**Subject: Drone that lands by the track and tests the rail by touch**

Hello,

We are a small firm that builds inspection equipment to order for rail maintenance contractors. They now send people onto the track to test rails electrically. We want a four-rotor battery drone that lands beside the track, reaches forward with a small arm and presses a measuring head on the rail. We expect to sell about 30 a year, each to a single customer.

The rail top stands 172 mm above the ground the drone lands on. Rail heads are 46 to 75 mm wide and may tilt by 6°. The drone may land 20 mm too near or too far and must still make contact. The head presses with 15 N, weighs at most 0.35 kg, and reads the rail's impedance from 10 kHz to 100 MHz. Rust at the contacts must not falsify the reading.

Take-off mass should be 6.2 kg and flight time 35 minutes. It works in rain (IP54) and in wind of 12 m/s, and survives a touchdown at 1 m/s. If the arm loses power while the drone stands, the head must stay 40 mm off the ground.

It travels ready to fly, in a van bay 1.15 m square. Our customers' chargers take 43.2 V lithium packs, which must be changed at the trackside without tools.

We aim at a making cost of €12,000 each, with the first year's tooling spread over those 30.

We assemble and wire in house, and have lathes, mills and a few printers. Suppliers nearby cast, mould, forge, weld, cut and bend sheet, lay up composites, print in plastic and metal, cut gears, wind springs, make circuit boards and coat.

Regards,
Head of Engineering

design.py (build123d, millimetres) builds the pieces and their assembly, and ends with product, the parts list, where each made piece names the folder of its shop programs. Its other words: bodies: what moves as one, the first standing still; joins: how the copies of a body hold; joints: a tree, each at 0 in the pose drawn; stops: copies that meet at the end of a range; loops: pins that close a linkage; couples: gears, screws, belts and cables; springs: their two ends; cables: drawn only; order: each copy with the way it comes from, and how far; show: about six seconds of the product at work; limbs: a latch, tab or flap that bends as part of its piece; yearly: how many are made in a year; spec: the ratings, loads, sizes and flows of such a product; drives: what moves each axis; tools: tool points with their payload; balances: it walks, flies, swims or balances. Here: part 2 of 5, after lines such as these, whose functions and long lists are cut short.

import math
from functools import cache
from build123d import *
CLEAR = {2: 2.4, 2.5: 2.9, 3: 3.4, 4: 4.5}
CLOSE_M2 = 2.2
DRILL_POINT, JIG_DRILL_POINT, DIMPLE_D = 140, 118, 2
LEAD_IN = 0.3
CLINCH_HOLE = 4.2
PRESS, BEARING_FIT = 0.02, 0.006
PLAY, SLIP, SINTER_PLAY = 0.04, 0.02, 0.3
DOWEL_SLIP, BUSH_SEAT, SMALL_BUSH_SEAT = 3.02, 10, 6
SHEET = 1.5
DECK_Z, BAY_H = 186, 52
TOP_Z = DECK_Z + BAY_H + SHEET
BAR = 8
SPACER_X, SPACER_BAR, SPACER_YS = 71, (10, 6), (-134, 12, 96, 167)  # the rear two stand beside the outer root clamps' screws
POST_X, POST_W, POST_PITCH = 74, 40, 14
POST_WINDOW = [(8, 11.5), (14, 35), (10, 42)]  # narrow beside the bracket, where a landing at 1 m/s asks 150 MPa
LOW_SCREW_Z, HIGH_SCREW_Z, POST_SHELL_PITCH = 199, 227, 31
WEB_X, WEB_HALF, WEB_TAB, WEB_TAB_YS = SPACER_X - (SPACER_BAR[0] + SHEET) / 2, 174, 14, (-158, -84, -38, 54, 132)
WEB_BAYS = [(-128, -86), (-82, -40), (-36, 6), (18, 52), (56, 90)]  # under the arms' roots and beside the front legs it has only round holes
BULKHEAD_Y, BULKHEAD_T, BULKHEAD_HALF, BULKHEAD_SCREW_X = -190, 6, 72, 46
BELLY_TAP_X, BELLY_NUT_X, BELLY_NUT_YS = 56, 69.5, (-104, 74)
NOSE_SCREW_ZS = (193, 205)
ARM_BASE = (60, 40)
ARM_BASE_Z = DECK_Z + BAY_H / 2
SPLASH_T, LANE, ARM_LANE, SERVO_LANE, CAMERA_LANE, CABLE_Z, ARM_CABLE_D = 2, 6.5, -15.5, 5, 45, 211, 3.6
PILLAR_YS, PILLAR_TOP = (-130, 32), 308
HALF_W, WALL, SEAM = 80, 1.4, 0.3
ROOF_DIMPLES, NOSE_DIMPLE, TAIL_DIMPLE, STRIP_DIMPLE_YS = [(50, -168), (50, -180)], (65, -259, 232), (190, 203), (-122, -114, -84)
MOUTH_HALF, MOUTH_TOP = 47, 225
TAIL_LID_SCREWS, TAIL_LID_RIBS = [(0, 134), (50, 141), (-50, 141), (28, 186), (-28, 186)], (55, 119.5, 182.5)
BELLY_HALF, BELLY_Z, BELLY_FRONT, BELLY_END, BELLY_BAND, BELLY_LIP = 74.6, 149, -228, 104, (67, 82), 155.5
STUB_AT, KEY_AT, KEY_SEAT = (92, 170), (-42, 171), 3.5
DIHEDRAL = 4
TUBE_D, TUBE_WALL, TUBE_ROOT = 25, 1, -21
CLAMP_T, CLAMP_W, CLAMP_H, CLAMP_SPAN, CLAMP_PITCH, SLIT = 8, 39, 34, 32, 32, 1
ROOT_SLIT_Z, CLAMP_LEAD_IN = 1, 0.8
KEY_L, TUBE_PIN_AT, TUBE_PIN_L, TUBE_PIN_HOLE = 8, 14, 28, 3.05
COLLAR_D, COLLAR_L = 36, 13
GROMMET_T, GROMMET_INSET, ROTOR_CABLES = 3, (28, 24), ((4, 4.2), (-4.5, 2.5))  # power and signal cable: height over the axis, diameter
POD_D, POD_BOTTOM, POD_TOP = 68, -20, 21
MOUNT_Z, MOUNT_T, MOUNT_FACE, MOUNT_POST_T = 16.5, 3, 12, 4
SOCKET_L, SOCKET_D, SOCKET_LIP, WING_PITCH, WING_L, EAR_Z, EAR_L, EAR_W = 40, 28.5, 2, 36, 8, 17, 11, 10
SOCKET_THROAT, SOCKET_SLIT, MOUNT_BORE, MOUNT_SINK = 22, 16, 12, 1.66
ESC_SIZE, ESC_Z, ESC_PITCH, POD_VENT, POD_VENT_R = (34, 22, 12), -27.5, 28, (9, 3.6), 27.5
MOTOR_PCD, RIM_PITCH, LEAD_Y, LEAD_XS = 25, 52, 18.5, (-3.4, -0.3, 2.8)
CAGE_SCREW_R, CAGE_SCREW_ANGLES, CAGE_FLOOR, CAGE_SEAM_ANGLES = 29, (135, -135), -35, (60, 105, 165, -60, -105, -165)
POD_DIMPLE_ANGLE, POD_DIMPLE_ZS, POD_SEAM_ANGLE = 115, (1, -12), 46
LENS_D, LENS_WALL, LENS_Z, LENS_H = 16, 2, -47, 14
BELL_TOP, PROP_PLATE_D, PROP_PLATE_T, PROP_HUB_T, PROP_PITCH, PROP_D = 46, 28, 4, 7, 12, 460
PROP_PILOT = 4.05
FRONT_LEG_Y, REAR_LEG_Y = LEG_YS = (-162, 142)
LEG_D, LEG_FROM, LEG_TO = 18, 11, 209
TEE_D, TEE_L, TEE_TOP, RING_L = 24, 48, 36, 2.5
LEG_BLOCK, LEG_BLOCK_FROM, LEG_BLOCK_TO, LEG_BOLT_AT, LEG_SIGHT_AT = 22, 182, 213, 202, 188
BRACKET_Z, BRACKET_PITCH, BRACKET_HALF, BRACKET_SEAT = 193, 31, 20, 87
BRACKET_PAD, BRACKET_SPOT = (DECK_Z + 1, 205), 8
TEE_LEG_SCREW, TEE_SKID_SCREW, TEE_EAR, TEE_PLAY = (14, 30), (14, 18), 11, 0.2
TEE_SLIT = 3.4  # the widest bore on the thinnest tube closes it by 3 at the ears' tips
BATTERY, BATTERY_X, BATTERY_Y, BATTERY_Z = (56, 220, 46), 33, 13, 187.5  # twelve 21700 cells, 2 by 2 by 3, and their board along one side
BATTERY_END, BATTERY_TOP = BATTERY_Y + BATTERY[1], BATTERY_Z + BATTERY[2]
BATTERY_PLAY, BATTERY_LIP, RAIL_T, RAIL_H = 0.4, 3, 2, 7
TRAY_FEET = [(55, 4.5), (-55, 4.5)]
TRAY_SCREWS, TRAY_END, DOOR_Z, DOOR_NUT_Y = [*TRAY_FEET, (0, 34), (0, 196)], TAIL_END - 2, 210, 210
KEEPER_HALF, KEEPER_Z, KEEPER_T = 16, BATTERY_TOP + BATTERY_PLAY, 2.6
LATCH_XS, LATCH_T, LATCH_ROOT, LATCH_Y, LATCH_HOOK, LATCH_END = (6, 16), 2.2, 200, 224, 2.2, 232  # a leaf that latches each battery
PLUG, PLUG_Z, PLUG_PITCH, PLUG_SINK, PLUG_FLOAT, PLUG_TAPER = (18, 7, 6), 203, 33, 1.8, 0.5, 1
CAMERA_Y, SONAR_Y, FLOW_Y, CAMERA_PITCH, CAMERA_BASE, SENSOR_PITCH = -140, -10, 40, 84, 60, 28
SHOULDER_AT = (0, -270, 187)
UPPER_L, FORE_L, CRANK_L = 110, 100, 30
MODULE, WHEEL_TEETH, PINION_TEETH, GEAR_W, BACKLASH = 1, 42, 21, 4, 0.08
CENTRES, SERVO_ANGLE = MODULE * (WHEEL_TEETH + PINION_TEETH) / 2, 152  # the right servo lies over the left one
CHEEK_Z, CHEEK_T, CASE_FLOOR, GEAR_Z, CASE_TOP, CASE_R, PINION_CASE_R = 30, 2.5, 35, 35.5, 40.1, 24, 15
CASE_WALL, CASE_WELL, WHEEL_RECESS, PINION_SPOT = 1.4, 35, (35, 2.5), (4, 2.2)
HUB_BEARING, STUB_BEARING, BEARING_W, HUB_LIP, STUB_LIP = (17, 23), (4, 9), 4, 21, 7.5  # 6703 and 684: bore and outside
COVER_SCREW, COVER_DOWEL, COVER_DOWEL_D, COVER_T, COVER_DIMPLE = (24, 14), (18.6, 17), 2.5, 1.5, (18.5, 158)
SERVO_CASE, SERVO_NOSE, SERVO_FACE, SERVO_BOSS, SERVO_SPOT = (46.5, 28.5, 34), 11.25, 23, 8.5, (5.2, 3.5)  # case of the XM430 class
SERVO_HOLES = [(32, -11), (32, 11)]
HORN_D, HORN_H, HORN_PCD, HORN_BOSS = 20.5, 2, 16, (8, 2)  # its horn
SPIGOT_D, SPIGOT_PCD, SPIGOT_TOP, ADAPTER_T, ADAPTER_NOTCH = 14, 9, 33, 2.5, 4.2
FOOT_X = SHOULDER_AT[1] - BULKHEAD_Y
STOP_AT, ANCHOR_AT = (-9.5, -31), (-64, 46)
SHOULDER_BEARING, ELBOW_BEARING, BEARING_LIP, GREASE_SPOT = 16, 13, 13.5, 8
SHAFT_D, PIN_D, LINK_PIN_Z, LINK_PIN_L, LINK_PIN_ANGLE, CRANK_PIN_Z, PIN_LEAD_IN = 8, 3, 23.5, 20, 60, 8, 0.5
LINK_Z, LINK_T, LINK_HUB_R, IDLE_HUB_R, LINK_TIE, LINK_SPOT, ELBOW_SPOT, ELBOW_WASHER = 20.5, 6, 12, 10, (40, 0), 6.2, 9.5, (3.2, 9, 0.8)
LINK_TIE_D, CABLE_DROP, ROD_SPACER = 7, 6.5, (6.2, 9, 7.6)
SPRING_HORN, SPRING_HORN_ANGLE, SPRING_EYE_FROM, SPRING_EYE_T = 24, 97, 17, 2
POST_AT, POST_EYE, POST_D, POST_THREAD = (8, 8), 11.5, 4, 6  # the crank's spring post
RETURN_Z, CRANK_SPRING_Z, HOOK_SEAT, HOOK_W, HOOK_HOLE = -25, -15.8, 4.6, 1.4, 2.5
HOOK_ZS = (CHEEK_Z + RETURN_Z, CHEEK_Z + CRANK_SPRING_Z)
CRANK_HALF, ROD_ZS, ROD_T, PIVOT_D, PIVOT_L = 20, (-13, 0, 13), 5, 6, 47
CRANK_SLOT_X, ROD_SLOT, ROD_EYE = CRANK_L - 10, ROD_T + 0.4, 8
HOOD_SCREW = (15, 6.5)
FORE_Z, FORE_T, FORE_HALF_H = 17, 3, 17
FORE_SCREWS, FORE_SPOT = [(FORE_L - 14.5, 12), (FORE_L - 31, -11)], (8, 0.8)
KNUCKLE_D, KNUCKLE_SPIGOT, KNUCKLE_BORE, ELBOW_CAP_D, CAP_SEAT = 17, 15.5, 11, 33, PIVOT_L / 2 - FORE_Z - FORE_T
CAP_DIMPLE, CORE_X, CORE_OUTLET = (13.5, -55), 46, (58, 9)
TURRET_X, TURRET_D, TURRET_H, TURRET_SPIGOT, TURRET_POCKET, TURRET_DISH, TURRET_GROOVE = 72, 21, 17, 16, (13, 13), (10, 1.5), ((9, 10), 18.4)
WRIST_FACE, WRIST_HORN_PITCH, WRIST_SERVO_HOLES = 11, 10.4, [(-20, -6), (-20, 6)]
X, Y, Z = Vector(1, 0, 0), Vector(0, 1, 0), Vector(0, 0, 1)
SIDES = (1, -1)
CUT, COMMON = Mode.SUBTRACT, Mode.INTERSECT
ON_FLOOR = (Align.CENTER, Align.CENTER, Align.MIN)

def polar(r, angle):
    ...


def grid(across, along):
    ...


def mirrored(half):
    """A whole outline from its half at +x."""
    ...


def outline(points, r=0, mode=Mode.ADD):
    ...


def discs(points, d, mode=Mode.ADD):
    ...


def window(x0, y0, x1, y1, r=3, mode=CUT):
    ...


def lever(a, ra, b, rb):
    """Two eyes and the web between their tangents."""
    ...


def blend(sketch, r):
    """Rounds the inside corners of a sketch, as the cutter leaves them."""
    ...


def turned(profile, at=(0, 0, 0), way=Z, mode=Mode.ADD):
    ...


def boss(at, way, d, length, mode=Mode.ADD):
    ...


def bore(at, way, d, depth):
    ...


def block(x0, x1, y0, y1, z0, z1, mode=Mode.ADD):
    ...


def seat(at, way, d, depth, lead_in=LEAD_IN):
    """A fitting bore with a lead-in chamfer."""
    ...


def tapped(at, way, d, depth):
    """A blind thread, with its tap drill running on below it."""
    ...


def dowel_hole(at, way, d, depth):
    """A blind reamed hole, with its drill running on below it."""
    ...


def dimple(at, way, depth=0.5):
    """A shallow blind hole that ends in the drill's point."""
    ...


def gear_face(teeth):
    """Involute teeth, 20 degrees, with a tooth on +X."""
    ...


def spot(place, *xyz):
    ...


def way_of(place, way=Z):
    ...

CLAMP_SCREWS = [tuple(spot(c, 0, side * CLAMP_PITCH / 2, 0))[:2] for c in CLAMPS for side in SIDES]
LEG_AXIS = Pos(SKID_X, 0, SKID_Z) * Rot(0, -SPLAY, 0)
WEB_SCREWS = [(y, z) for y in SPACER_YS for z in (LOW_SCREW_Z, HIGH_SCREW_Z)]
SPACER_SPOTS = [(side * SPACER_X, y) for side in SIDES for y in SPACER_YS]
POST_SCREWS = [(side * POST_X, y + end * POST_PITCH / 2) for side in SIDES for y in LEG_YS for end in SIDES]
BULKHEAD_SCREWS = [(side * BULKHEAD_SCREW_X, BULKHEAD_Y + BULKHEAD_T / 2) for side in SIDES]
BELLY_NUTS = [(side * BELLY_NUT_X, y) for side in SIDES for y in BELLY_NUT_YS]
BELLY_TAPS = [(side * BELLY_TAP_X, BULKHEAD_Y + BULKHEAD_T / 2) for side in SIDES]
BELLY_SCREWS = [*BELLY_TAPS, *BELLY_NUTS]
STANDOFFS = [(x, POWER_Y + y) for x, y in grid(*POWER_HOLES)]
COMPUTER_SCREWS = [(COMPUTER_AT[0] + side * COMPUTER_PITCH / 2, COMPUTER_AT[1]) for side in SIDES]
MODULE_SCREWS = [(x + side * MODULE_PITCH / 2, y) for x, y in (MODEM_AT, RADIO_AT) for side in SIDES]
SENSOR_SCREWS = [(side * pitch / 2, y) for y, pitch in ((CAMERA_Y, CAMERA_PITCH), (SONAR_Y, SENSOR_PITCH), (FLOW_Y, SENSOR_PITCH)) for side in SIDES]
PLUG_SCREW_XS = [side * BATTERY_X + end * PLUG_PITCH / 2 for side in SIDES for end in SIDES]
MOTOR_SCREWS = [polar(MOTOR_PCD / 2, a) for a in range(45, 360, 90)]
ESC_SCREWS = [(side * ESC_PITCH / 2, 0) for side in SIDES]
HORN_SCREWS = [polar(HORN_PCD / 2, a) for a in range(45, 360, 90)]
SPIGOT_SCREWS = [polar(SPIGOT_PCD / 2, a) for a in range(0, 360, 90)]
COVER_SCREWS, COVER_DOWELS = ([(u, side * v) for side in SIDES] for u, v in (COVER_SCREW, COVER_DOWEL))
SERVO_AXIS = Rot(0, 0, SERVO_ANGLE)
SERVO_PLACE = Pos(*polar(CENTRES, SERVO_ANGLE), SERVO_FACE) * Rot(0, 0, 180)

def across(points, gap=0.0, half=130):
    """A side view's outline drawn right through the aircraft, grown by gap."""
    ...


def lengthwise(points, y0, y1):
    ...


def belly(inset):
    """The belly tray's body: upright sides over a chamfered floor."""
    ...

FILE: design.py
def make_belly_tray():
    floor = BELLY_Z + WALL
    with BuildPart() as tray:
        add(belly(0))
        add(belly(WALL), mode=CUT)
        # The rim drops under the chin, and opens for the shoulder
        add(across([(-178, 190), (-178, 171.5), (-240, 169), (-240, 190)]), mode=CUT)
        block(-MOUTH_HALF + 4, MOUTH_HALF - 4, BELLY_FRONT - 5, BELLY_FRONT + 5, BELLY_LIP, 190, CUT)
        # Rear wall of the arm's well, drains, and the ribbed seat of the arming key
        add(belly(0.4) & across([(-177.5, BELLY_Z), (-177.5 + WALL, BELLY_Z), (-177.5 + WALL, DECK_Z), (-177.5, DECK_Z)]))
        for y in (-200, 84):
            bore((0, y, floor), -Z, 3, 3)
        block(1 - BELLY_HALF, KEY_SEAT - BELLY_HALF, KEY_AT[0] - 14, KEY_AT[0] + 14, BELLY_Z + 10, DECK_Z - SHEET - 2)
        for end in SIDES:
            add(lengthwise([(1 - BELLY_HALF, 182), (1 - BELLY_HALF, BELLY_Z + 10), (10.4 - BELLY_HALF, floor - 0.6), (26 - BELLY_HALF, floor - 0.6), (KEY_SEAT - BELLY_HALF, 182)],
                           KEY_AT[0] + end * 13 - 1, KEY_AT[0] + end * 13 + 1))
        for x, y in BELLY_SCREWS:
            add(belly(0.4) & Solid.make_cylinder(4.8, BAY_H, Plane((x, y, BELLY_Z))))
            boss((x, y, DECK_Z - SHEET), -Z, 7.6, 2.5)
            bore((x, y, BELLY_Z), Z, CLEAR[3], 40)
            bore((x, y, BELLY_Z - 1), Z, 6.4, DECK_Z - SHEET - BELLY_Z - 1.5)
        for side in SIDES:
            # Bumper under the front leg's bracket, a rubbing strip, two pads and the rear band
            block(side * (BELLY_HALF - 1), side * (BELLY_HALF + 0.6), *BELLY_BAND, BELLY_Z + 10, DECK_Z - SHEET - 2)
            with BuildSketch(Plane.YZ.offset(side * (BELLY_HALF - 1))):
                window(FRONT_LEG_Y - 15, BELLY_Z + 9, FRONT_LEG_Y + 2, 172, 2, Mode.ADD)
            extrude(amount=side * 7)
            bore((side * (BELLY_HALF + 6), FRONT_LEG_Y - 6, BELLY_Z + 13), X * -side, 3.5, 1.5)
            with BuildSketch(Plane.YZ.offset(side * (BELLY_HALF - 1))):
                window(-128, 163, -78, 167, 1.5, Mode.ADD)
                window(20, 172, 28, 180, 1.5, Mode.ADD)
                window(50, 169, 60, 175, 1.5, Mode.ADD)
            extrude(amount=side * 2.2)
            for y in STRIP_DIMPLE_YS:
                bore((side * (BELLY_HALF + 1.2), y, 165), X * -side, DIMPLE_D, 0.8)
            boss((side * (BELLY_HALF - 3), *STUB_AT), X * side, 13, 4)
            bore((side * (BELLY_HALF - 4), *STUB_AT), X * side, 6.4, 8)
        bore((-BELLY_HALF - 1, *KEY_AT), X, 8.4, KEY_SEAT + 2)
        # Windows and screws of the downward sensors
        for x, y, d in ((CAMERA_BASE / 2, CAMERA_Y, 13), (-CAMERA_BASE / 2, CAMERA_Y, 13), (0, SONAR_Y, 17), (0, FLOW_Y, 11)):
            bore((x, y, floor), -Z, d, 3)
        for x, y in SENSOR_SCREWS:
            bore((x, y, floor), -Z, CLEAR[3], 3)
    return tray.part


# ---------------------------------------------------------------- frame


def deck_holes():
    discs([*POST_SCREWS, *SPACER_SPOTS, *BULKHEAD_SCREWS], CLEAR[3], CUT)
    with Locations(*((side * WEB_X, y) for side in SIDES for y in WEB_TAB_YS)):
        Rectangle(SHEET + 0.3, WEB_TAB + 0.2, mode=CUT)


def deck_edge(end):
    wide, narrow, post = POST_X + 3.6, SPACER_X + 3.6, POST_W / 2 + 1
    return mirrored([(58, BULKHEAD_Y - 2), (wide, FRONT_LEG_Y - post + 1), (wide, FRONT_LEG_Y + post), (narrow, FRONT_LEG_Y + post + 8),
                     (narrow, REAR_LEG_Y - post - 8), (wide, REAR_LEG_Y - post), (wide, REAR_LEG_Y + post + 8), (56, end)])


def make_lower_deck():
    edge, spine, brace = 59, 6, 4
    with BuildPart() as deck:
        with BuildSketch():
            outline(deck_edge(206), 3)
            deck_holes()
            discs([*COMPUTER_SCREWS, *MODULE_SCREWS, *TRAY_SCREWS, *BELLY_TAPS], CLEAR[3], CUT)
            discs(BELLY_NUTS, CLINCH_HOLE, CUT)
            # Three-cornered windows leave braces, so that decks and webs twist as a closed box
            for base, apex, flank, reach in ((-134, -169, -174, 5), (-54, -117, -122, 5), (-42, 8, -10, 28)):
                outline([(-edge + brace, base), (edge - brace, base), (0, apex)], 3, CUT)
                for side in SIDES:
                    outline([(side * edge, base + math.copysign(2, apex - base)), (side * edge, flank), (side * reach, flank)], 3, CUT)
            for side in SIDES:
                for y0, y1 in ((24, 76), (84, 136), (144, 192)):
                    outline([(side * (spine + brace), y0), (side * edge, y0), (side * edge, y1 - brace)], 3, CUT)
                    outline([(side * spine, y0 + brace), (side * (edge - brace), y1), (side * spine, y1)], 3, CUT)
        extrude(amount=SHEET)
    return deck.part


def make_upper_deck():
    with BuildPart() as deck:
        with BuildSketch():
            outline(deck_edge(193), 3)
            deck_holes()
            discs([*CLAMP_SCREWS, *STANDOFFS], CLINCH_HOLE, CUT)
            discs([(0, y) for y in PILLAR_YS], CLEAR[3], CUT)
            window(-48, -82, 48, 22, 8)  # it reaches past the power board, whose leads come up here
            window(-15, -122, 15, -92, 5)
            window(-11, 80, 11, 186, 5)
            window(-16, -182, 16, -172, 4)
            for side in SIDES:
                window(side * 22, -178, side * 59, -128, 6)
                window(side * 34, -120, side * 57, -90, 5)
                outline([(side * 12, 30), (side * 57, 30), (side * 57, 64)], 3, CUT)
                outline([(side * 6, 38), (side * 46, 68), (side * 6, 68)], 3, CUT)
                outline([(side * 44, 135), (side * 60, 114), (side * 60, 146)], 3, CUT)
        extrude(amount=SHEET)
    return deck.part


def make_root_plate():
    with BuildPart() as plate:
        with BuildSketch():
            outline(mirrored([(36, 70), (71, 102), (52, 133), (68, 155), (54, 192)]), 4)
            discs(CLAMP_SCREWS, CLEAR[3], CUT)
            discs(TAIL_LID_SCREWS, CLINCH_HOLE, CUT)
            window(-13, 142, 13, 176, 5)
            window(-12, 108, 12, 126, 5)
            for side in SIDES:
                outline([(side * 24, 106), (side * 38, 88), (side * 58, 103), (side * 43, 122)], 3, CUT)
                outline([(side * 33, 150), (side * 56, 158), (side * 48, 183), (side * 25, 175)], 3, CUT)
        extrude(amount=SHEET)
    return plate.part


def make_side_web():
    """Two screws hold it to each spacer. The spacers tie the decks together, and the web takes their shear."""
    chord, strut, gap = 6, 3, 0.05
    with BuildPart() as web:
        with BuildSketch():
            window(-WEB_HALF, gap, WEB_HALF, BAY_H - gap, 0, Mode.ADD)
            for y in WEB_TAB_YS:
                window(y - WEB_TAB / 2, -SHEET + 0.1, y + WEB_TAB / 2, BAY_H + SHEET - 0.1, 0, Mode.ADD)
            for x, y in CLAMP_SCREWS:
                if x > WEB_X - 5:
                    window(y - 4, BAY_H - 3.6, y + 4, BAY_H + 1, 0)
            discs([(y, z - DECK_Z) for y, z in WEB_SCREWS], CLEAR[3], CUT)
            for k, bay in enumerate(WEB_BAYS):
                (y0, y1), way = bay[::(-1) ** k], (-1) ** k
                outline([(y0 + way * strut, chord), (y1, chord), (y1, BAY_H - chord - strut)], 2.5, CUT)
                outline([(y0, chord + strut), (y1 - way * strut, BAY_H - chord), (y0, BAY_H - chord)], 2.5, CUT)
            discs([(y, BAY_H / 2) for y in (-156, 117, 146)], 22, CUT)
        extrude(amount=SHEET)
    return web.part


def make_spacer():
    """The web's screws enter its cross threads from inside, the shells' from outside."""
    with BuildPart() as spacer:
        Box(*SPACER_BAR, BAY_H, align=ON_FLOOR)
        tapped((0, 0, 0), Z, 3, 6)
        tapped((0, 0, BAY_H), -Z, 3, 6)
        for z in (LOW_SCREW_Z, HIGH_SCREW_Z):
            bore((SPACER_BAR[0] / 2, 0, z - DECK_Z), -X, 3, SPACER_BAR[0])
    return spacer.part


def make_leg_post():
    with BuildPart() as post:
        with BuildSketch(Plane.YZ.offset(-BAR / 2)):
            window(-POST_W / 2, 0, POST_W / 2, BAY_H, 0, Mode.ADD)
            outline(mirrored(POST_WINDOW), 3, CUT)
            discs([(side * BRACKET_PITCH / 2, BRACKET_Z - DECK_Z) for side in SIDES], 4, CUT)
            discs([(side * POST_SHELL_PITCH / 2, HIGH_SCREW_Z - DECK_Z) for side in SIDES], 3, CUT)
        extrude(amount=BAR)
        for side in SIDES:
            tapped((0, side * POST_PITCH / 2, 0), Z, 3, 6)
            tapped((0, side * POST_PITCH / 2, BAY_H), -Z, 3, 6)
    return post.part


def make_bulkhead():
    middle = ARM_BASE_Z - DECK_Z
    with BuildPart() as bulkhead:
        with BuildSketch(Plane.XZ):
            outline(mirrored([(BULKHEAD_HALF, 0), (BULKHEAD_HALF, 25), (BULKHEAD_SCREW_X + 6, BAY_H)]))
            window(-24, 4, 24, BAY_H - 4, 5)
            for side in SIDES:
                outline([(side * 36, 12), (side * 61, 12), (side * 61, 32), (side * 53, 42), (side * 36, 42)], 3, CUT)
            discs([(x, middle + z) for x, z in grid(*ARM_BASE)], CLEAR[4], CUT)
        extrude(amount=-BULKHEAD_T)
        for side in SIDES:
            seat((side * ARM_BASE[0] / 2, 0, middle), Y, DOWEL_SLIP, BULKHEAD_T)
            for x in (BULKHEAD_SCREW_X, BELLY_TAP_X):
                tapped((side * x, BULKHEAD_T / 2, 0), Z, 3, 7.5)
            tapped((side * BULKHEAD_SCREW_X, BULKHEAD_T / 2, BAY_H), -Z, 3, 6)
            for z in NOSE_SCREW_ZS:
                tapped((side * BULKHEAD_HALF, BULKHEAD_T / 2, z - DECK_Z), X * -side, 3, 7.5)
    return bulkhead.part


def make_splash_wall():
    """Foam that shuts the bulkhead's windows and grips the three cables that pass; a slit leads each into its hole."""
    half, z = BULKHEAD_HALF - 1, CABLE_Z - DECK_Z
    with BuildPart() as wall:
        with BuildSketch():
            outline(mirrored([(half, 0), (half, 26), (POST_X + 3, 26), (POST_X + 3, BAY_H)]))
            discs([(x, BAY_H / 2 + up) for x, up in grid(*ARM_BASE)], 8, CUT)
            for x, d in ((ARM_LANE, ARM_CABLE_D), (SERVO_LANE, 3), (CAMERA_LANE, 2.5)):
                discs([(x, z)], d, CUT)
                window(x - 0.2, z, x + 0.2, BAY_H + 1, 0)
        extrude(amount=SPLASH_T)
    return wall.part


def cross_bar(d, length, depth=7.5):
    """A turned bar with an M3 thread in each end."""
    r = d / 2
    with BuildPart() as bar:
        turned([(0, 0), (r - LEAD_IN, 0), (r, LEAD_IN), (r, length - LEAD_IN), (r - LEAD_IN, length), (0, length)])
        tapped((0, 0, 0), Z, 3, depth)
        tapped((0, 0, length), -Z, 3, depth)
    return bar.part


def make_pillar():
    return cross_bar(6, PILLAR_TOP - TOP_Z, 8.5)


def make_battery_tray():
    front, rear, top = BATTERY_Y - SINTER_PLAY, TRAY_END, KEEPER_Z + KEEPER_T
    rib, rail = BATTERY_X - BATTERY[0] / 2 - BATTERY_PLAY, BATTERY_X + BATTERY[0] / 2 + BATTERY_PLAY
    wide, keeper, hook = rail + RAIL_T, LATCH_ROOT - 10, BATTERY_TOP - LATCH_HOOK
    with BuildPart() as tray:
        with BuildSketch(Plane.XY.offset(DECK_Z)):
            window(-wide, front - 4, wide, rear - 4, 2, Mode.ADD)
            for side in SIDES:
                for y0, y1 in ((22, 74), (84, 134), (144, 198)):
                    window(side * 12, y0, side * (wide - 8), y1, 6)
        extrude(amount=BATTERY_Z - DECK_Z)
        # Outer rails with a lead-in, front wall with the sockets' windows, and the rib between the batteries
        with BuildSketch(Plane.XY.offset(DECK_Z)):
            for side in SIDES:
                outline([(side * x, y) for x, y in ((rail, front), (rail, rear - 14), (wide - 0.8, rear - 6), (wide, rear - 6), (wide, front))])
        extrude(amount=RAIL_H)
        block(-rail, rail, front - 4, front, DECK_Z, PLUG_Z + 10)
        block(-KEEPER_HALF, KEEPER_HALF, front - 4, front, PLUG_Z, DOOR_Z + 10)
        for side in SIDES:
            block(side * BATTERY_X - 12.25, side * BATTERY_X + 12.25, front - 5, front + 1, PLUG_Z - 6.25, PLUG_Z + 6.25, CUT)
        for x in PLUG_SCREW_XS:
            bore((x, front, PLUG_Z), -Y, CLEAR[2.5], 4)
            bore((x, front, PLUG_Z), -Y, 5.2, PLUG_SINK)
        with BuildSketch(Plane.YZ):
            outline([(front - 1, DECK_Z), (rear, DECK_Z), (rear, top), (keeper, top), (keeper, top - 5), (rear - 12, DOOR_Z + 6), (rear - 30, DECK_Z + 7), (front + 16, DECK_Z + 7),
                     (front + 4, top), (front - 1, top)])
        extrude(amount=rib, both=True)
        # Keepers at both ends hold the batteries down, clear of the screws above them
        with BuildSketch(Plane.YZ):
            outline([(front - 4, DOOR_Z + 9), (front, DOOR_Z + 9), (front, KEEPER_Z), (front + 7, KEEPER_Z), (front + 10, top - 1), (front + 10, top), (front - 4, top)])
            window(keeper, KEEPER_Z, LATCH_ROOT, top, 0, Mode.ADD)
        extrude(amount=KEEPER_HALF, both=True)
        # Each battery lifts its latch by a 30 degree ramp, and is held by the hook's square face until a finger lifts it
        for side in SIDES:
            with BuildSketch(Plane.YZ.offset(side * LATCH_XS[0])):
                outline([(LATCH_ROOT - 1, KEEPER_Z), (LATCH_Y, KEEPER_Z), (LATCH_Y, hook), (LATCH_Y + 1.2, hook), (LATCH_Y + 1.2 + (KEEPER_Z - hook) * math.sqrt(3), KEEPER_Z),
                         (LATCH_END, KEEPER_Z), (LATCH_END, KEEPER_Z + LATCH_T), (LATCH_ROOT - 1, KEEPER_Z + LATCH_T)])
            extrude(amount=side * (LATCH_XS[1] - LATCH_XS[0]))
        block(-2.6, 2.6, 44, 180, DECK_Z + 2, DECK_Z + 8, CUT)
        for x, y in TRAY_FEET:
            block(x - 5, x + 5, y - 4.5, front - 1, DECK_Z, DECK_Z + 8)
        for x, y in TRAY_SCREWS:
            bore((x, y, DECK_Z), Z, 4, 5.6)
        # The door's screw draws on a plain nut that lies in a slot of the rear post
        bore((0, rear, DOOR_Z), -Y, CLEAR[4], 11)
        block(-5, 5, DOOR_NUT_Y - 3.2 - SINTER_PLAY, DOOR_NUT_Y, DOOR_Z - 3.65, DOOR_Z + 3.65, CUT)
    return tray.part


# ---------------------------------------------------------------- rotor arms


def clamp_mouth(side):
    return side * CLAMP_T / 2, 0, (CLAMP_SPAN + side * CLAMP_T) / 2 * math.tan(math.radians(DIHEDRAL))


def make_root_clamp():
    axis = Pos(-CLAMP_SPAN / 2, 0, 0) * Rot(0, -DIHEDRAL, 0)
    with BuildPart() as clamp:
        Box(CLAMP_T, CLAMP_W, CLAMP_H)
        bore(axis.position, way_of(axis, X), TUBE_D + PLAY, CLAMP_SPAN)
        block(-CLAMP_T, CLAMP_T, 0, CLAMP_W, ROOT_SLIT_Z - SLIT / 2, ROOT_SLIT_Z + SLIT / 2, CUT)
        seat((0, 0, -CLAMP_H / 2), Z, PIN_D - PRESS, KEY_L)  # the inner clamp's key pin stops and clocks the tube
        for side in SIDES:
            r = (TUBE_D + PLAY) / 2
            turned([(0, 0), (r + CLAMP_LEAD_IN, 0), (r - 0.2, CLAMP_LEAD_IN + 0.2), (0, CLAMP_LEAD_IN + 0.2)], clamp_mouth(side), X * -side, CUT)
            bore((0, side * CLAMP_PITCH / 2, -CLAMP_H / 2), Z, CLEAR[3], CLAMP_H)
    return clamp.part


def make_root_collar():
    r, inside = COLLAR_D / 2, (TUBE_D + 0.1) / 2
    with BuildPart() as collar:
        turned([(inside + LEAD_IN, 0), (r, 0), (r, 2), (r - 2, 3.5), (r - 2, 7), (r - 3.5, 8), (r - 3.5, COLLAR_L - 0.8), (r - 4.3, COLLAR_L),
                (inside, COLLAR_L), (inside, LEAD_IN)])
    return collar.part


def make_tube_grommet():
    r = TUBE_D / 2 - TUBE_WALL + 0.2
    with BuildPart() as grommet:
        with BuildSketch():
            Circle(r)
            for up, d in ROTOR_CABLES:
                discs([(-up, 0)], d, CUT)
                window(-up, -0.2, -math.copysign(r + 1, up), 0.2, 0)
        extrude(amount=GROMMET_T)
    return grommet.part


def socket_body():
    """The barrel, with wings at its foot and ears at its mouth."""
    with BuildPart() as body:
        with BuildSketch(Plane.XY.offset(-2)) as wings:
            Circle(SOCKET_D / 2)
            RectangleRounded(13, WING_PITCH + 9, 4)
            blend(wings, 2)
        extrude(amount=WING_L + 2)
        boss((0, 0, 0), Z, SOCKET_D, SOCKET_L)
        with BuildSketch(Plane.XY.offset(SOCKET_L - EAR_L)) as ears:
            Circle(SOCKET_D / 2)
            RectangleRounded(2 * EAR_Z + 7, EAR_W, 1)
            blend(ears, 1.6)
        extrude(amount=EAR_L)
    return body.part


def make_pod_socket():
    """Z runs along the tube; the foot is cut at the dihedral, and is turned over on the rear arms."""
    foot = Rot(0, DIHEDRAL, 0)
    with BuildPart() as socket:
        add(socket_body())
        split(bisect_by=Plane(foot), keep=Keep.TOP)
        seat((0, 0, SOCKET_L), -Z, TUBE_D + PLAY, SOCKET_L - SOCKET_LIP)
        bore((0, 0, -3), Z, SOCKET_THROAT, 10)
        bore((0, -SOCKET_D, TUBE_PIN_AT), Y, PIN_D - PRESS, 2 * SOCKET_D)  # the cross pin holds the motor upright on the tube
        block(-30, 30, -SLIT / 2, SLIT / 2, SOCKET_L - SOCKET_SLIT, SOCKET_L + 1, CUT)
        for side in SIDES:
            bore(spot(foot, 0, side * WING_PITCH / 2, 0), way_of(foot), 4, WING_L + 2)
            bore((side * EAR_Z, EAR_W / 2, SOCKET_L - EAR_L / 2), -Y, 2.5, EAR_W)
            bore((side * EAR_Z, EAR_W / 2, SOCKET_L - EAR_L / 2), -Y, CLEAR[2.5], EAR_W / 2)
    return socket.part


def make_motor_mount():
    with BuildPart() as mount:
        with BuildSketch(Plane.XY.offset(MOUNT_Z)):
            outline([(20, -10), (20, 10), (MOUNT_FACE + 1, 18), (MOUNT_FACE + 1, 27), (-4, 31), (-20, 10), (-20, -10), (-4, -31), (MOUNT_FACE + 1, -27), (MOUNT_FACE + 1, -18)], 4)
            discs([(0, 0)], MOUNT_BORE, CUT)
            discs([(0, side * RIM_PITCH / 2) for side in SIDES], 2.5, CUT)
            with Locations((0, LEAD_Y)):
                SlotOverall(12, 5.5, mode=CUT)
        extrude(amount=MOUNT_T)
        for side in SIDES:
            block(MOUNT_FACE - MOUNT_POST_T, MOUNT_FACE, side * 13, side * 23, -6, MOUNT_Z)
            bore((MOUNT_FACE, side * WING_PITCH / 2, 0), -X, CLEAR[4], MOUNT_POST_T)
        for x, y in MOTOR_SCREWS:
            turned([(0, 0), (CLEAR[3] / 2 + MOUNT_SINK, 0), (CLEAR[3] / 2, MOUNT_SINK), (CLEAR[3] / 2, MOUNT_T), (0, MOUNT_T)], (x, y, MOUNT_Z), Z, CUT)
    return mount.part


def pod_plan(inset):
    with BuildSketch(mode=Mode.PRIVATE) as plan:
        Circle(POD_D / 2 - inset)
        outline([(15, -23 + inset), (39 - inset, -18 + inset, 3), (39 - inset, 18 - inset, 3), (15, 23 - inset)])
    return plan.sketch


def pod_vents(top, angles):
    """The motor draws air in through the cage's floor, over the speed controller, and out under its bell."""
    for a in angles:
        add(Rot(0, 0, a) * Pos(POD_VENT_R, 0, top - 1) * Box(*POD_VENT[::-1], 4, mode=Mode.PRIVATE), mode=CUT)


def make_pod_shell():
    slot = SOCKET_D + 1.5
    with BuildPart() as shell:
        with BuildSketch(Plane.XY.offset(POD_BOTTOM)):
            add(pod_plan(0))
        extrude(amount=POD_TOP - POD_BOTTOM)
        chamfer(shell.edges().group_by(Axis.Z)[-1], 1.2)
        with BuildSketch(Plane.XY.offset(POD_BOTTOM)):
            add(pod_plan(1.4))
            discs([polar(CAGE_SCREW_R + 0.8, a) for a in CAGE_SCREW_ANGLES], 7, CUT)
        extrude(amount=9, mode=CUT)
        with BuildSketch(Plane.XY.offset(POD_BOTTOM + 9)):
            add(pod_plan(1.4))
        extrude(amount=MOUNT_Z + MOUNT_T - POD_BOTTOM - 9, mode=CUT)
        bore((0, 0, POD_TOP), -Z, 45, 3)
        with BuildSketch(Plane.YZ.offset(30)):
            window(-slot / 2, POD_BOTTOM - 1, slot / 2, 2, 0, Mode.ADD)
            discs([(0, 2)], slot)
        extrude(amount=12, mode=CUT)
        for side in SIDES:
            bore((0, side * RIM_PITCH / 2, POD_TOP), -Z, CLEAR[2.5], 3)
        for a in CAGE_SCREW_ANGLES:
            bore((*polar(CAGE_SCREW_R, a), POD_BOTTOM), Z, 1.7, 9)
        pod_vents(POD_TOP, (-25, 0, 25, 155, 180, 205))
        # A seam and two marks on each flank
        for side in SIDES:
            bore((*polar(POD_D / 2, side * POD_SEAM_ANGLE), POD_BOTTOM), Z, 0.8, POD_TOP - POD_BOTTOM)
            for z in POD_DIMPLE_ZS:
                out = Vector(polar(1, side * POD_DIMPLE_ANGLE))
                bore(out * (POD_D / 2 - 0.4) + Z * z, out, 2.5, 1)
    return shell.part


def make_lamp_cage():
    r, slot, inside = POD_D / 2, SOCKET_D + 1.5, (LENS_D + SINTER_PLAY) / 2
    with BuildPart() as cage:
        turned([(r - 2, POD_BOTTOM), (r - 2, -21.5), (r - 0.5, -21.5), (r - 0.5, -28.5), (r - 2.5, -30.5), (25, -30.5), (21, CAGE_FLOOR), (10.5, CAGE_FLOOR),
                (10, -44), (9.5, -44.5), (9.5, -49), (8.5, -50), (0, -50), (0, LENS_Z), (inside, LENS_Z), (inside, -33.6), (20.3, -33.6),
                (24.3, -29.1), (r - 3.2, -29.1), (r - 3.2, POD_BOTTOM)])
        for a in range(0, 360, 90):
            foot, top = Vector(*polar(9.3, a + 20), -45), Vector(*polar(19, a + 20), -34.6)
            boss(foot, top - foot, 2.2, (top - foot).length)
        bore((0, 0, LENS_Z), Z, 2 * inside, 16)
        with BuildSketch(Plane.XY.offset(-43.5)):
            with PolarLocations(9.5, 8, 42.5):
                Rectangle(5, 4.4)
        extrude(amount=7, mode=CUT)
        pod_vents(-29, (22, 67, 112, 158, 202, 248, 293, 338))
        for a in CAGE_SEAM_ANGLES:
            bore((*polar(r - 0.5, a), POD_BOTTOM - 1.5), -Z, 1, 9)
        for x, y in ESC_SCREWS:
            boss((x, y, CAGE_FLOOR), Z, 7, ESC_Z - CAGE_FLOOR)
            bore((x, y, CAGE_FLOOR), Z, CLEAR[3], ESC_Z - CAGE_FLOOR)
        # Floor and tongue that close the shell under the socket
        with BuildSketch(Plane.XY.offset(POD_BOTTOM - 1.4)):
            add(pod_plan(0.3))
            Circle(r - 3, mode=CUT)
            window(24, -22, 42, 22, 0, COMMON)
        extrude(amount=1.4)
        with BuildSketch(Plane.YZ.offset(37.3)):
            window(-slot / 2 + SEAM, POD_BOTTOM - 1, slot / 2 - SEAM, -6, 0, Mode.ADD)
            discs([(0, -2)], slot, CUT)
        extrude(amount=1.4)
        for a in CAGE_SCREW_ANGLES:
            x, y = polar(CAGE_SCREW_R, a)
            boss((x, y, POD_BOTTOM), -Z, 6.8, 9.5)
            bore((x, y, POD_BOTTOM), -Z, 2.5, 12)
            bore((x, y, POD_BOTTOM - 2), -Z, 4.6, 12)
    return cage.part


def make_pod_lens():
    r = LENS_D / 2
    with BuildPart() as lens:
        turned([(r - LENS_WALL, 0), (r - LEAD_IN, 0), (r, LEAD_IN), (r, LENS_H), (r - LENS_WALL, LENS_H)])
    return lens.part


def make_propeller_plate():
    r = PROP_PLATE_D / 2
    with BuildPart() as plate:
        turned([(PROP_PILOT / 2, 0), (r - LEAD_IN, 0), (r, LEAD_IN), (r, PROP_PLATE_T - 1.5), (r - 1.5, PROP_PLATE_T), (PROP_PILOT / 2, PROP_PLATE_T)])
        for side in SIDES:
            bore((side * PROP_PITCH / 2, 0, 0), Z, CLEAR[3], PROP_PLATE_T)
    return plate.part


# ---------------------------------------------------------------- landing gear


def make_leg_bracket():
    half, wall = LEG_BLOCK / 2, HALF_W + SEAM
    corner = lambda out, along: tuple(spot(LEG_AXIS, out, 0, along))[::2]
    with BuildPart() as bracket:
        with BuildSketch(Plane.XZ):
            outline([corner(half, LEG_BLOCK_FROM), (*corner(half, LEG_BLOCK_TO), 3), (*corner(-5, LEG_BLOCK_TO), 3), (wall, BRACKET_PAD[1] + 1), (wall, BRACKET_PAD[0] - 2),
                     (*corner(-half, LEG_BLOCK_FROM + 13), 3), corner(-half, LEG_BLOCK_FROM)])
        extrude(amount=half, both=True)
        with BuildSketch(Plane.XZ):
            outline([(wall, BRACKET_PAD[0] - 2), (91, BRACKET_PAD[0] - 2), (91, BRACKET_PAD[1] - 4.5, 6), (wall, BRACKET_PAD[1] + 1)])
            window(POST_X + BAR / 2, BRACKET_PAD[0], wall + 1, BRACKET_PAD[1], 0, Mode.ADD)
        extrude(amount=BRACKET_HALF, both=True)
        seat(spot(LEG_AXIS, 0, 0, LEG_BLOCK_FROM), way_of(LEG_AXIS), LEG_D + PLAY, LEG_TO - LEG_BLOCK_FROM)
        bore(spot(LEG_AXIS, half, 0, LEG_BOLT_AT), way_of(LEG_AXIS, -X), CLEAR[3], half)
        bore(spot(LEG_AXIS, half, 0, LEG_SIGHT_AT), way_of(LEG_AXIS, -X), DIMPLE_D, half)
        tapped(spot(LEG_AXIS, 0, 0, LEG_BOLT_AT), way_of(LEG_AXIS, -X), 3, 15.5)
        for side in SIDES:
            bore((92, side * BRACKET_PITCH / 2, BRACKET_Z), -X, CLEAR[4], 20)
            bore((BRACKET_SEAT, side * BRACKET_PITCH / 2, BRACKET_Z), X, BRACKET_SPOT, 6)
    return bracket.part


def make_tee():
    """Y runs along the skid, Z up the leg."""
    (leg_out, leg_up), (skid_up, skid_along), hole = TEE_LEG_SCREW, TEE_SKID_SCREW, LEG_D + TEE_PLAY
    with BuildPart() as tee:
        r, end = TEE_D / 2, TEE_L / 2
        turned([(0, -end), (r - 1, -end), (r, 1 - end), (r, end - 1), (r - 1, end), (0, end)], way=Y)
        boss((0, 0, 0), Z, TEE_D - 1, TEE_TOP)
        with BuildSketch(Plane.YZ):
            outline([(-17, 8), (17, 8), (9, 24), (-9, 24)])
        extrude(amount=TEE_SLIT / 2 + 1.5, both=True)
        with BuildSketch(Plane.YZ):
            window(8, leg_up - 5, leg_out + 4, leg_up + 5, 2, Mode.ADD)
            window(skid_along - 5, 8, skid_along + 5, skid_up + 4, 2, Mode.ADD)
        extrude(amount=TEE_EAR / 2, both=True)
        bore((0, -end, 0), Y, hole, TEE_L)
        seat((0, 0, TEE_TOP), -Z, hole, TEE_TOP - LEG_FROM)
        block(-TEE_SLIT / 2, TEE_SLIT / 2, 0, 30, 0, TEE_TOP + 1, CUT)
        # A mark on each flank of the barrel, and one on the leg's socket
        for at, way in (((r, skid_along, 0), -X), ((-r, skid_along, 0), X), ((0, 0.5 - r, leg_up - 2), Y)):
            bore(at, way, DIMPLE_D, 0.6)
        for y, z in ((leg_out, leg_up), (skid_along, skid_up)):
            bore((-TEE_EAR / 2, y, z), X, CLEAR[3], TEE_EAR)
            for side in SIDES:
                bore((side * TEE_EAR / 2, y, z), X * side, 6.8, 12)
    return tee.part


def make_leg_ring():
    inside = LEG_D / 2 + 0.05
    with BuildPart() as ring:
        turned([(inside, 0), (11.5, 0), (11.5, RING_L - 1), (10.5, RING_L), (inside, RING_L)])
    return ring.part

# ---------------------------------------------------------------- contact arm


def cheek(up):
    """A cheek with its gear case toward +Z. The case and its servo lie above the shoulder's axis (1) or below it (-1)."""
    on = lambda frame, u, v: (spot(frame, u, v, 0).X, up * spot(frame, u, v, 0).Y)
    pinion, bosses, web_top = on(SERVO_AXIS, CENTRES, 0), [on(SERVO_PLACE, *at) for at in SERVO_HOLES], CHEEK_Z + CHEEK_T
    low, high = DECK_Z - SHOULDER_AT[2] + 0.5, DECK_Z + BAY_H - SHOULDER_AT[2] - 0.5
    rear, foot = bosses[0][0] - SERVO_BOSS / 2 - 1, bosses[0][1] - SERVO_BOSS / 2 - 0.5
    with BuildPart() as part:
        with BuildSketch(Plane.XY.offset(CHEEK_Z)) as web:
            lever((0, 0), CASE_R, pinion, PINION_CASE_R)
            lever(STOP_AT, 7.5, (-4, -14), 9)
            if up > 0:
                outline([(FOOT_X, low), (-66, low), (-62, -2), (-12, -2), (-12, 18), (-53, high, 5), (FOOT_X, high)])
            else:
                outline([(FOOT_X, low), (rear, low), (rear, foot, 4), (-22, foot), (-12, -36), (-12, 18), (-53, high, 5), (FOOT_X, high)])
            blend(web, 3)
            outline([(-62, 33), (-42, 33), (-51, 41), (-62, 41)] if up > 0 else [(-62, 6), (-30, 6), (-27, 20), (-52, 40), (-62, 40)], 2.5, CUT)
        extrude(amount=CHEEK_T)
        # Gear case, whose floor is thickened for the pinion's bearing
        with BuildSketch(Plane.XY.offset(web_top)):
            lever((0, 0), CASE_R, pinion, PINION_CASE_R)
        extrude(amount=CASE_TOP - web_top)
        with BuildSketch(Plane.XY.offset(CASE_FLOOR)):
            Circle(CASE_R - CASE_WALL)
            discs([pinion], 2 * (PINION_CASE_R - CASE_WALL))
        extrude(amount=CASE_TOP - CASE_FLOOR, mode=CUT)
        bore((0, 0, web_top), Z, CASE_WELL, CASE_FLOOR - web_top)
        boss((0, 0, CHEEK_Z), -Z, 21, 3.2)
        block(FOOT_X, FOOT_X + 11.5, low, high, CHEEK_Z - 4, CHEEK_Z + 4)
        seat((0, 0, web_top), -Z, SHOULDER_BEARING - BEARING_FIT, 5)  # bearing 688
        bore((0, 0, web_top), -Z, BEARING_LIP, 7)
        seat((*pinion, CASE_FLOOR), -Z, HUB_BEARING[1] - BEARING_FIT, BEARING_W)  # bearing 6703
        bore((*pinion, web_top), -Z, HUB_LIP, CHEEK_T)
        # The servo hangs in the pinion by its horn, and its tail is screwed to two bosses
        for at in bosses:
            boss((*at, CHEEK_Z), -Z, SERVO_BOSS, CHEEK_Z - SERVO_FACE)
            bore((*at, web_top), -Z, CLEAR[2.5], web_top - SERVO_FACE)
            bore((*at, web_top), -Z, *SERVO_SPOT)
        for at in (STOP_AT, ANCHOR_AT):
            bore((*at, web_top), -Z, CLEAR[3], CHEEK_T)
        middle = ARM_BASE_Z - SHOULDER_AT[2]
        for side, screw, pin in zip(SIDES, COVER_SCREWS, COVER_DOWELS):
            tapped((*on(SERVO_AXIS, *screw), CASE_TOP), -Z, 2, 5)
            dowel_hole((*on(SERVO_AXIS, *pin), CASE_TOP), -Z, COVER_DOWEL_D - PRESS, 5)
            tapped((FOOT_X, middle + side * ARM_BASE[1] / 2, ARM_BASE[0] / 2), X, 4, 7.5)
        dowel_hole((FOOT_X, middle, ARM_BASE[0] / 2), X, PIN_D - PRESS, 6)
    return part.part


def make_right_cheek():
    return cheek(1)


def make_left_cheek():
    return mirror(cheek(-1), Plane.XY)


def make_gear_cover():
    with BuildPart() as cover:
        with BuildSketch():
            lever((0, 0), CASE_R, (CENTRES, 0), PINION_CASE_R)
            discs(COVER_SCREWS, CLEAR[2], CUT)
        extrude(amount=COVER_T)
        for d, top in ((2 * CASE_R - 4, 2.2), (26, 3.4), (14, 4.6)):
            boss((0, 0, 0), Z, d, top)
        bore((0, 0, 0), Z, 3, 5)  # grease port
        bore((0, 0, 3.6), Z, GREASE_SPOT, 2)
        dimple((*polar(*COVER_DIMPLE), 2.2), -Z)
        # Housing of the pinion's outer bearing 684, and the dowels that centre it
        boss((CENTRES, 0, 0), Z, STUB_BEARING[1] + 3, BEARING_W + 1.5)
        seat((CENTRES, 0, 0), Z, STUB_BEARING[1] - BEARING_FIT, BEARING_W)
        bore((CENTRES, 0, 0), Z, STUB_LIP, BEARING_W + 0.5)
        for x, y in COVER_DOWELS:
            seat((x, y, 0), Z, COVER_DOWEL_D + SLIP, COVER_T)
    return cover.part


def make_gear_shaft():
    r, top = (SHAFT_D - SLIP) / 2, GEAR_Z + GEAR_W  # it slides through its bearing, so no force goes through the balls
    with BuildPart() as shaft:
        with BuildSketch(Plane.XY.offset(GEAR_Z)):
            add(gear_face(WHEEL_TEETH))
        extrude(amount=GEAR_W)
        turned([(0, 1), (r - 0.5, 1), (r, 1.5), (r, CHEEK_Z + CHEEK_T), (5, CHEEK_Z + CHEEK_T), (5, GEAR_Z), (0, GEAR_Z)])
        bore((0, 0, top), -Z, *WHEEL_RECESS)
        for z in (CRANK_PIN_Z, LINK_PIN_Z):
            seat((r, 0, z), -X, PIN_D, SHAFT_D, PIN_LEAD_IN)
    return shaft.part


def make_pinion():
    """It runs in a bearing on each side of its teeth, which sets the gears' centres; the horn's adapter is screwed into its cup."""
    hub, stub, low, top, end = (HUB_BEARING[0] - SLIP) / 2, (STUB_BEARING[0] - SLIP) / 2, CASE_FLOOR - BEARING_W, GEAR_Z + GEAR_W, CASE_TOP + BEARING_W
    with BuildPart() as pinion:
        with BuildSketch(Plane.XY.offset(GEAR_Z)):
            add(gear_face(PINION_TEETH))
        extrude(amount=GEAR_W)
        turned([(0, low), (hub - LEAD_IN, low), (hub, low + LEAD_IN), (hub, CASE_FLOOR), (9.1, CASE_FLOOR), (9.1, GEAR_Z), (0, GEAR_Z)])
        turned([(0, top), (2.4, top), (2.4, CASE_TOP), (stub, CASE_TOP), (stub, end - LEAD_IN), (stub - LEAD_IN, end), (0, end)])
        seat((0, 0, low), Z, SPIGOT_D + PLAY, SPIGOT_TOP - low)
        for x, y in SPIGOT_SCREWS:
            bore((x, y, top), -Z, CLOSE_M2, top - low)
            bore((x, y, top), -Z, *PINION_SPOT)
    return pinion.part


def make_horn_adapter():
    """It is centred on the horn's boss and takes the horn's four M2 on 16; notches in its spigot pass their heads."""
    low, r = SERVO_FACE + HORN_H, SPIGOT_D / 2
    with BuildPart() as adapter:
        turned([(0, low), (HORN_D / 2, low), (HORN_D / 2, low + ADAPTER_T), (r, low + ADAPTER_T), (r, SPIGOT_TOP - LEAD_IN), (r - LEAD_IN, SPIGOT_TOP), (0, SPIGOT_TOP)])
        seat((0, 0, low), Z, HORN_BOSS[0] + PLAY, HORN_BOSS[1] + 0.2)
        for x, y in HORN_SCREWS:
            bore((x, y, low), Z, CLOSE_M2, ADAPTER_T)
            bore((x, y, low + ADAPTER_T), Z, ADAPTER_NOTCH, SPIGOT_TOP - low)
        for x, y in SPIGOT_SCREWS:
            tapped((x, y, SPIGOT_TOP), -Z, 2, 4.4)
    return adapter.part


def upper_link(pinned):
    """The pinned link takes the shoulder's drive, the other one its spring."""
    horn, top = polar(SPRING_HORN, SPRING_HORN_ANGLE), LINK_Z + LINK_T
    with BuildPart() as link:
        with BuildSketch(Plane.XY.offset(LINK_Z)) as plan:
            Circle(LINK_HUB_R if pinned else IDLE_HUB_R)
            outline([(0, -8), (46, -8), (UPPER_L, -7), (UPPER_L, 7), (46, 8), (0, 8)])
            discs([(UPPER_L, 0)], 19)
            if not pinned:
                lever((11, 3), 4.5, horn, 3.2)
                discs([horn], HOOK_HOLE, CUT)
            blend(plan, 3)
            with Locations((73, -1)):
                SlotOverall(44, 4.5, mode=CUT)
            discs([LINK_TIE], CLEAR[3], CUT)
        extrude(amount=LINK_T)
        block(46, UPPER_L - 13, -12, 12, top - 1.5, top, CUT)
        bore((*LINK_TIE, top), -Z, LINK_SPOT, 1.5)
        seat((UPPER_L, 0, LINK_Z), Z, PIVOT_D, LINK_T)
        bore((UPPER_L, 0, PIVOT_L / 2), Z, ELBOW_SPOT, LINK_T)
        seat((0, 0, top), -Z, SHAFT_D if pinned else BUSH_SEAT, LINK_T)
        if pinned:  # right through, so that a punch drives the pin out
            seat((*polar(LINK_HUB_R, LINK_PIN_ANGLE), LINK_PIN_Z), polar(-1, LINK_PIN_ANGLE), PIN_D - PRESS, 2 * LINK_HUB_R)
        else:  # the horn ends in a thin eye, which the spring's hook goes round
            with Locations(Rot(0, 0, SPRING_HORN_ANGLE)):
                for side in SIDES:
                    with Locations((SPRING_EYE_FROM, 0, side * (SPRING_EYE_T + LINK_T) / 2 - RETURN_Z)):
                        Box(12, 20, LINK_T, align=(Align.MIN, Align.CENTER, Align.CENTER), mode=CUT)
    return link.part


def make_right_link():
    return upper_link(True)


def make_left_link():
    return mirror(upper_link(False), Plane.XY)


def make_link_tie():
    return cross_bar(LINK_TIE_D, 2 * LINK_Z)


def make_stop_bar():
    return cross_bar(10, 2 * CHEEK_Z)


def make_spring_bar():
    with BuildPart() as bar:
        add(cross_bar(6, 2 * CHEEK_Z))
        for z in HOOK_ZS:
            turned([(HOOK_SEAT / 2, -HOOK_W / 2), (4, -HOOK_W / 2), (4, HOOK_W / 2), (HOOK_SEAT / 2, HOOK_W / 2)], (0, 0, z), Z, CUT)
    return bar.part


def make_pivot_shaft():
    return cross_bar(PIVOT_D - SLIP, PIVOT_L, 10)


def make_crank():
    with BuildPart() as crank:
        with BuildSketch():
            outline([(-8, -8, 7.5), (9, -8, 3), (13, -3, 3), (20, -3, 3), (25, -7, 2), (CRANK_L + 6.5, -7, 5), (CRANK_L + 6.5, 3, 1), (CRANK_L + 2, 8, 1), (-8, 8, 7.5)])
        extrude(amount=CRANK_HALF, both=True)
        for z in ROD_ZS:
            block(CRANK_SLOT_X, CRANK_L + 8, -9, 9, z - ROD_SLOT / 2, z + ROD_SLOT / 2, CUT)
        seat((0, 0, -CRANK_HALF), Z, SHAFT_D, 2 * CRANK_HALF)
        seat((0, 0, CRANK_HALF), -Z, BUSH_SEAT, 15)
        seat((CRANK_L, 0, CRANK_HALF), -Z, PIVOT_D - PRESS, 2 * CRANK_HALF)
        seat((0, 8, -CRANK_PIN_Z), -Y, PIN_D - PRESS, 16)
        tapped((*POST_AT, CRANK_SPRING_Z), -Y, POST_D, POST_THREAD + 1.5)
        for side in SIDES:
            tapped((HOOD_SCREW[0], 8, side * HOOD_SCREW[1]), -Y, 2.5, 6)
            dimple((CRANK_L + 6.5, 0, side * ROD_ZS[-1] / 2), -X)
    return crank.part


def make_shoulder_hood():
    """Its back is drawn in to pass the servos, and its left corner is open for the crank's spring"""
    notch = CRANK_SPRING_Z + 4.8
    with BuildPart() as hood:
        with BuildSketch():
            outline([(-13.5, 8), (CRANK_L - 3, 8), (CRANK_L - 3, 9.5), (12, 17.5, 6), (-8, 15, 10)])
        extrude(amount=CRANK_HALF - 0.3, both=True)
        with BuildSketch(Plane.XY.offset(notch + 1.5)):
            outline([(-12, 7), (10, 7), (10, 15.6), (-7, 13.5, 8)])
        extrude(amount=CRANK_HALF - 3.5 - notch, mode=CUT)
        block(-15, POST_AT[0] + POST_D, 7, 20, -CRANK_HALF, notch, CUT)
        for side in SIDES:
            bore((HOOD_SCREW[0], 8, side * HOOD_SCREW[1]), Y, CLEAR[2.5], 12)
            bore((HOOD_SCREW[0], 11, side * HOOD_SCREW[1]), Y, 5.2, 12)
    return hood.part


def make_push_rod():
    with BuildPart() as rod:
        with BuildSketch() as plan:
            discs([(0, 0), (UPPER_L, 0)], 12)
            window(0, -2.5, UPPER_L, 2.5, 0, Mode.ADD)
            blend(plan, 4)
        extrude(amount=ROD_T / 2, both=True)
        for x in (0, UPPER_L):
            seat((x, 0, ROD_T / 2), -Z, ROD_EYE, ROD_T)
    return rod.part


def make_rod_spacer():
    return sleeve(*ROD_SPACER)


def make_forearm_side():
    h = FORE_HALF_H
    with BuildPart() as side:
        with BuildSketch() as plan:
            outline([(0, -9), (20, -h + 1, 8), (FORE_L - 27, -h + 1, 4), (FORE_L - 19, -10.5, 4), (FORE_L + 5, -9.5, 3), (FORE_L + 11, -3, 2), (FORE_L + 11, 5, 2), (FORE_L - 5, h, 3), (22, h, 8), (0, 9)])
            Circle(10.5)
            discs(FORE_SCREWS, CLEAR[2.5], CUT)
        extrude(amount=FORE_T)
        for x, d in ((0, KNUCKLE_SPIGOT), (CRANK_L, PIVOT_D), (FORE_L, SMALL_BUSH_SEAT)):
            seat((x, 0, FORE_T), -Z, d, FORE_T)
        # Outside, the spot faces take the screws' heads; inside, the core's spigots
        for x, y in FORE_SCREWS:
            bore((x, y, FORE_T), -Z, *FORE_SPOT)
            bore((x, y, 0), Z, *FORE_SPOT)
    return side.part


def make_forearm_core():
    h, servo_rear = FORE_HALF_H, FORE_L - 24.5 - SINTER_PLAY
    with BuildPart() as core:
        with BuildSketch():
            outline([(CORE_X, h), (FORE_L - 9, h, 1), (FORE_L - 9, 10.2), (FORE_L - 11, 10.2), (FORE_L - 11, -9.8), (FORE_L - 19, -10.4), (FORE_L - 27, -h + 1),
                     (CORE_X - 6, -h + 1), (CORE_X - 6, 4)])
        extrude(amount=FORE_Z, both=True)
        with BuildSketch():
            outline([(CRANK_L, -h + 2.6), (FORE_L - 35, -h + 2.6), (FORE_L - 35, -7), (servo_rear - 2, -7), (servo_rear - 2, h - 3), (CORE_X + 12, h - 3), (CORE_X + 8, h - 1.6), (CRANK_L, h - 1.6)])
        extrude(amount=FORE_Z - 1.6, both=True, mode=CUT)
        block(servo_rear, FORE_L, -11.5, 10.2, WRIST_FACE - 23 - SINTER_PLAY, WRIST_FACE, CUT)
        block(servo_rear - 3, servo_rear + 1, -6, 9, -8, 10, CUT)
        bore((CORE_OUTLET[0], -h, CORE_OUTLET[1]), Y, 9, 4)
        bore((TURRET_X, h, 0), -Y, TURRET_SPIGOT + SINTER_PLAY, 4)
        for side in SIDES:
            for x, y in FORE_SCREWS:
                boss((x, y, side * FORE_Z), Z * side, FORE_SPOT[0] - SINTER_PLAY, FORE_SPOT[1])
                bore((x, y, side * (FORE_Z + FORE_SPOT[1])), Z * -side, 3.5, 4.6)
        for x, y in WRIST_SERVO_HOLES:
            bore((FORE_L + x, y, FORE_Z), -Z, CLEAR[2], 7)
            bore((FORE_L + x, y, FORE_Z), -Z, 4.2, 3)
    return core.part


def make_elbow_knuckle():
    r, spigot, race, end = KNUCKLE_D / 2, (KNUCKLE_SPIGOT - 0.03) / 2, (ELBOW_BEARING - BEARING_FIT) / 2, FORE_Z + FORE_T
    half = [(KNUCKLE_BORE / 2, end - 5), (race, end - 5), (race, end - LEAD_IN), (race + LEAD_IN, end), (spigot - LEAD_IN, end), (spigot, end - LEAD_IN), (spigot, FORE_Z), (r, FORE_Z)]
    with BuildPart() as knuckle:
        turned([*half, *((x, -z) for x, z in half[::-1])])  # two bearings 686
    return knuckle.part


def make_elbow_cap():
    r = ELBOW_CAP_D / 2
    with BuildPart() as cap:
        turned([(0, 0), (r, 0), (r, 2.5), (r - 1.5, 4), (9.5, 4), (9.5, 5), (8.5, 6), (5.5, 6), (5, 6.5), (0, 6.5)])
        seat((0, 0, 0), Z, PIVOT_D, CAP_SEAT)
        bore((0, 0, 0), Z, CLEAR[3], 7)
        dimple((CAP_DIMPLE[0], 0, 4), -Z)
    return cap.part
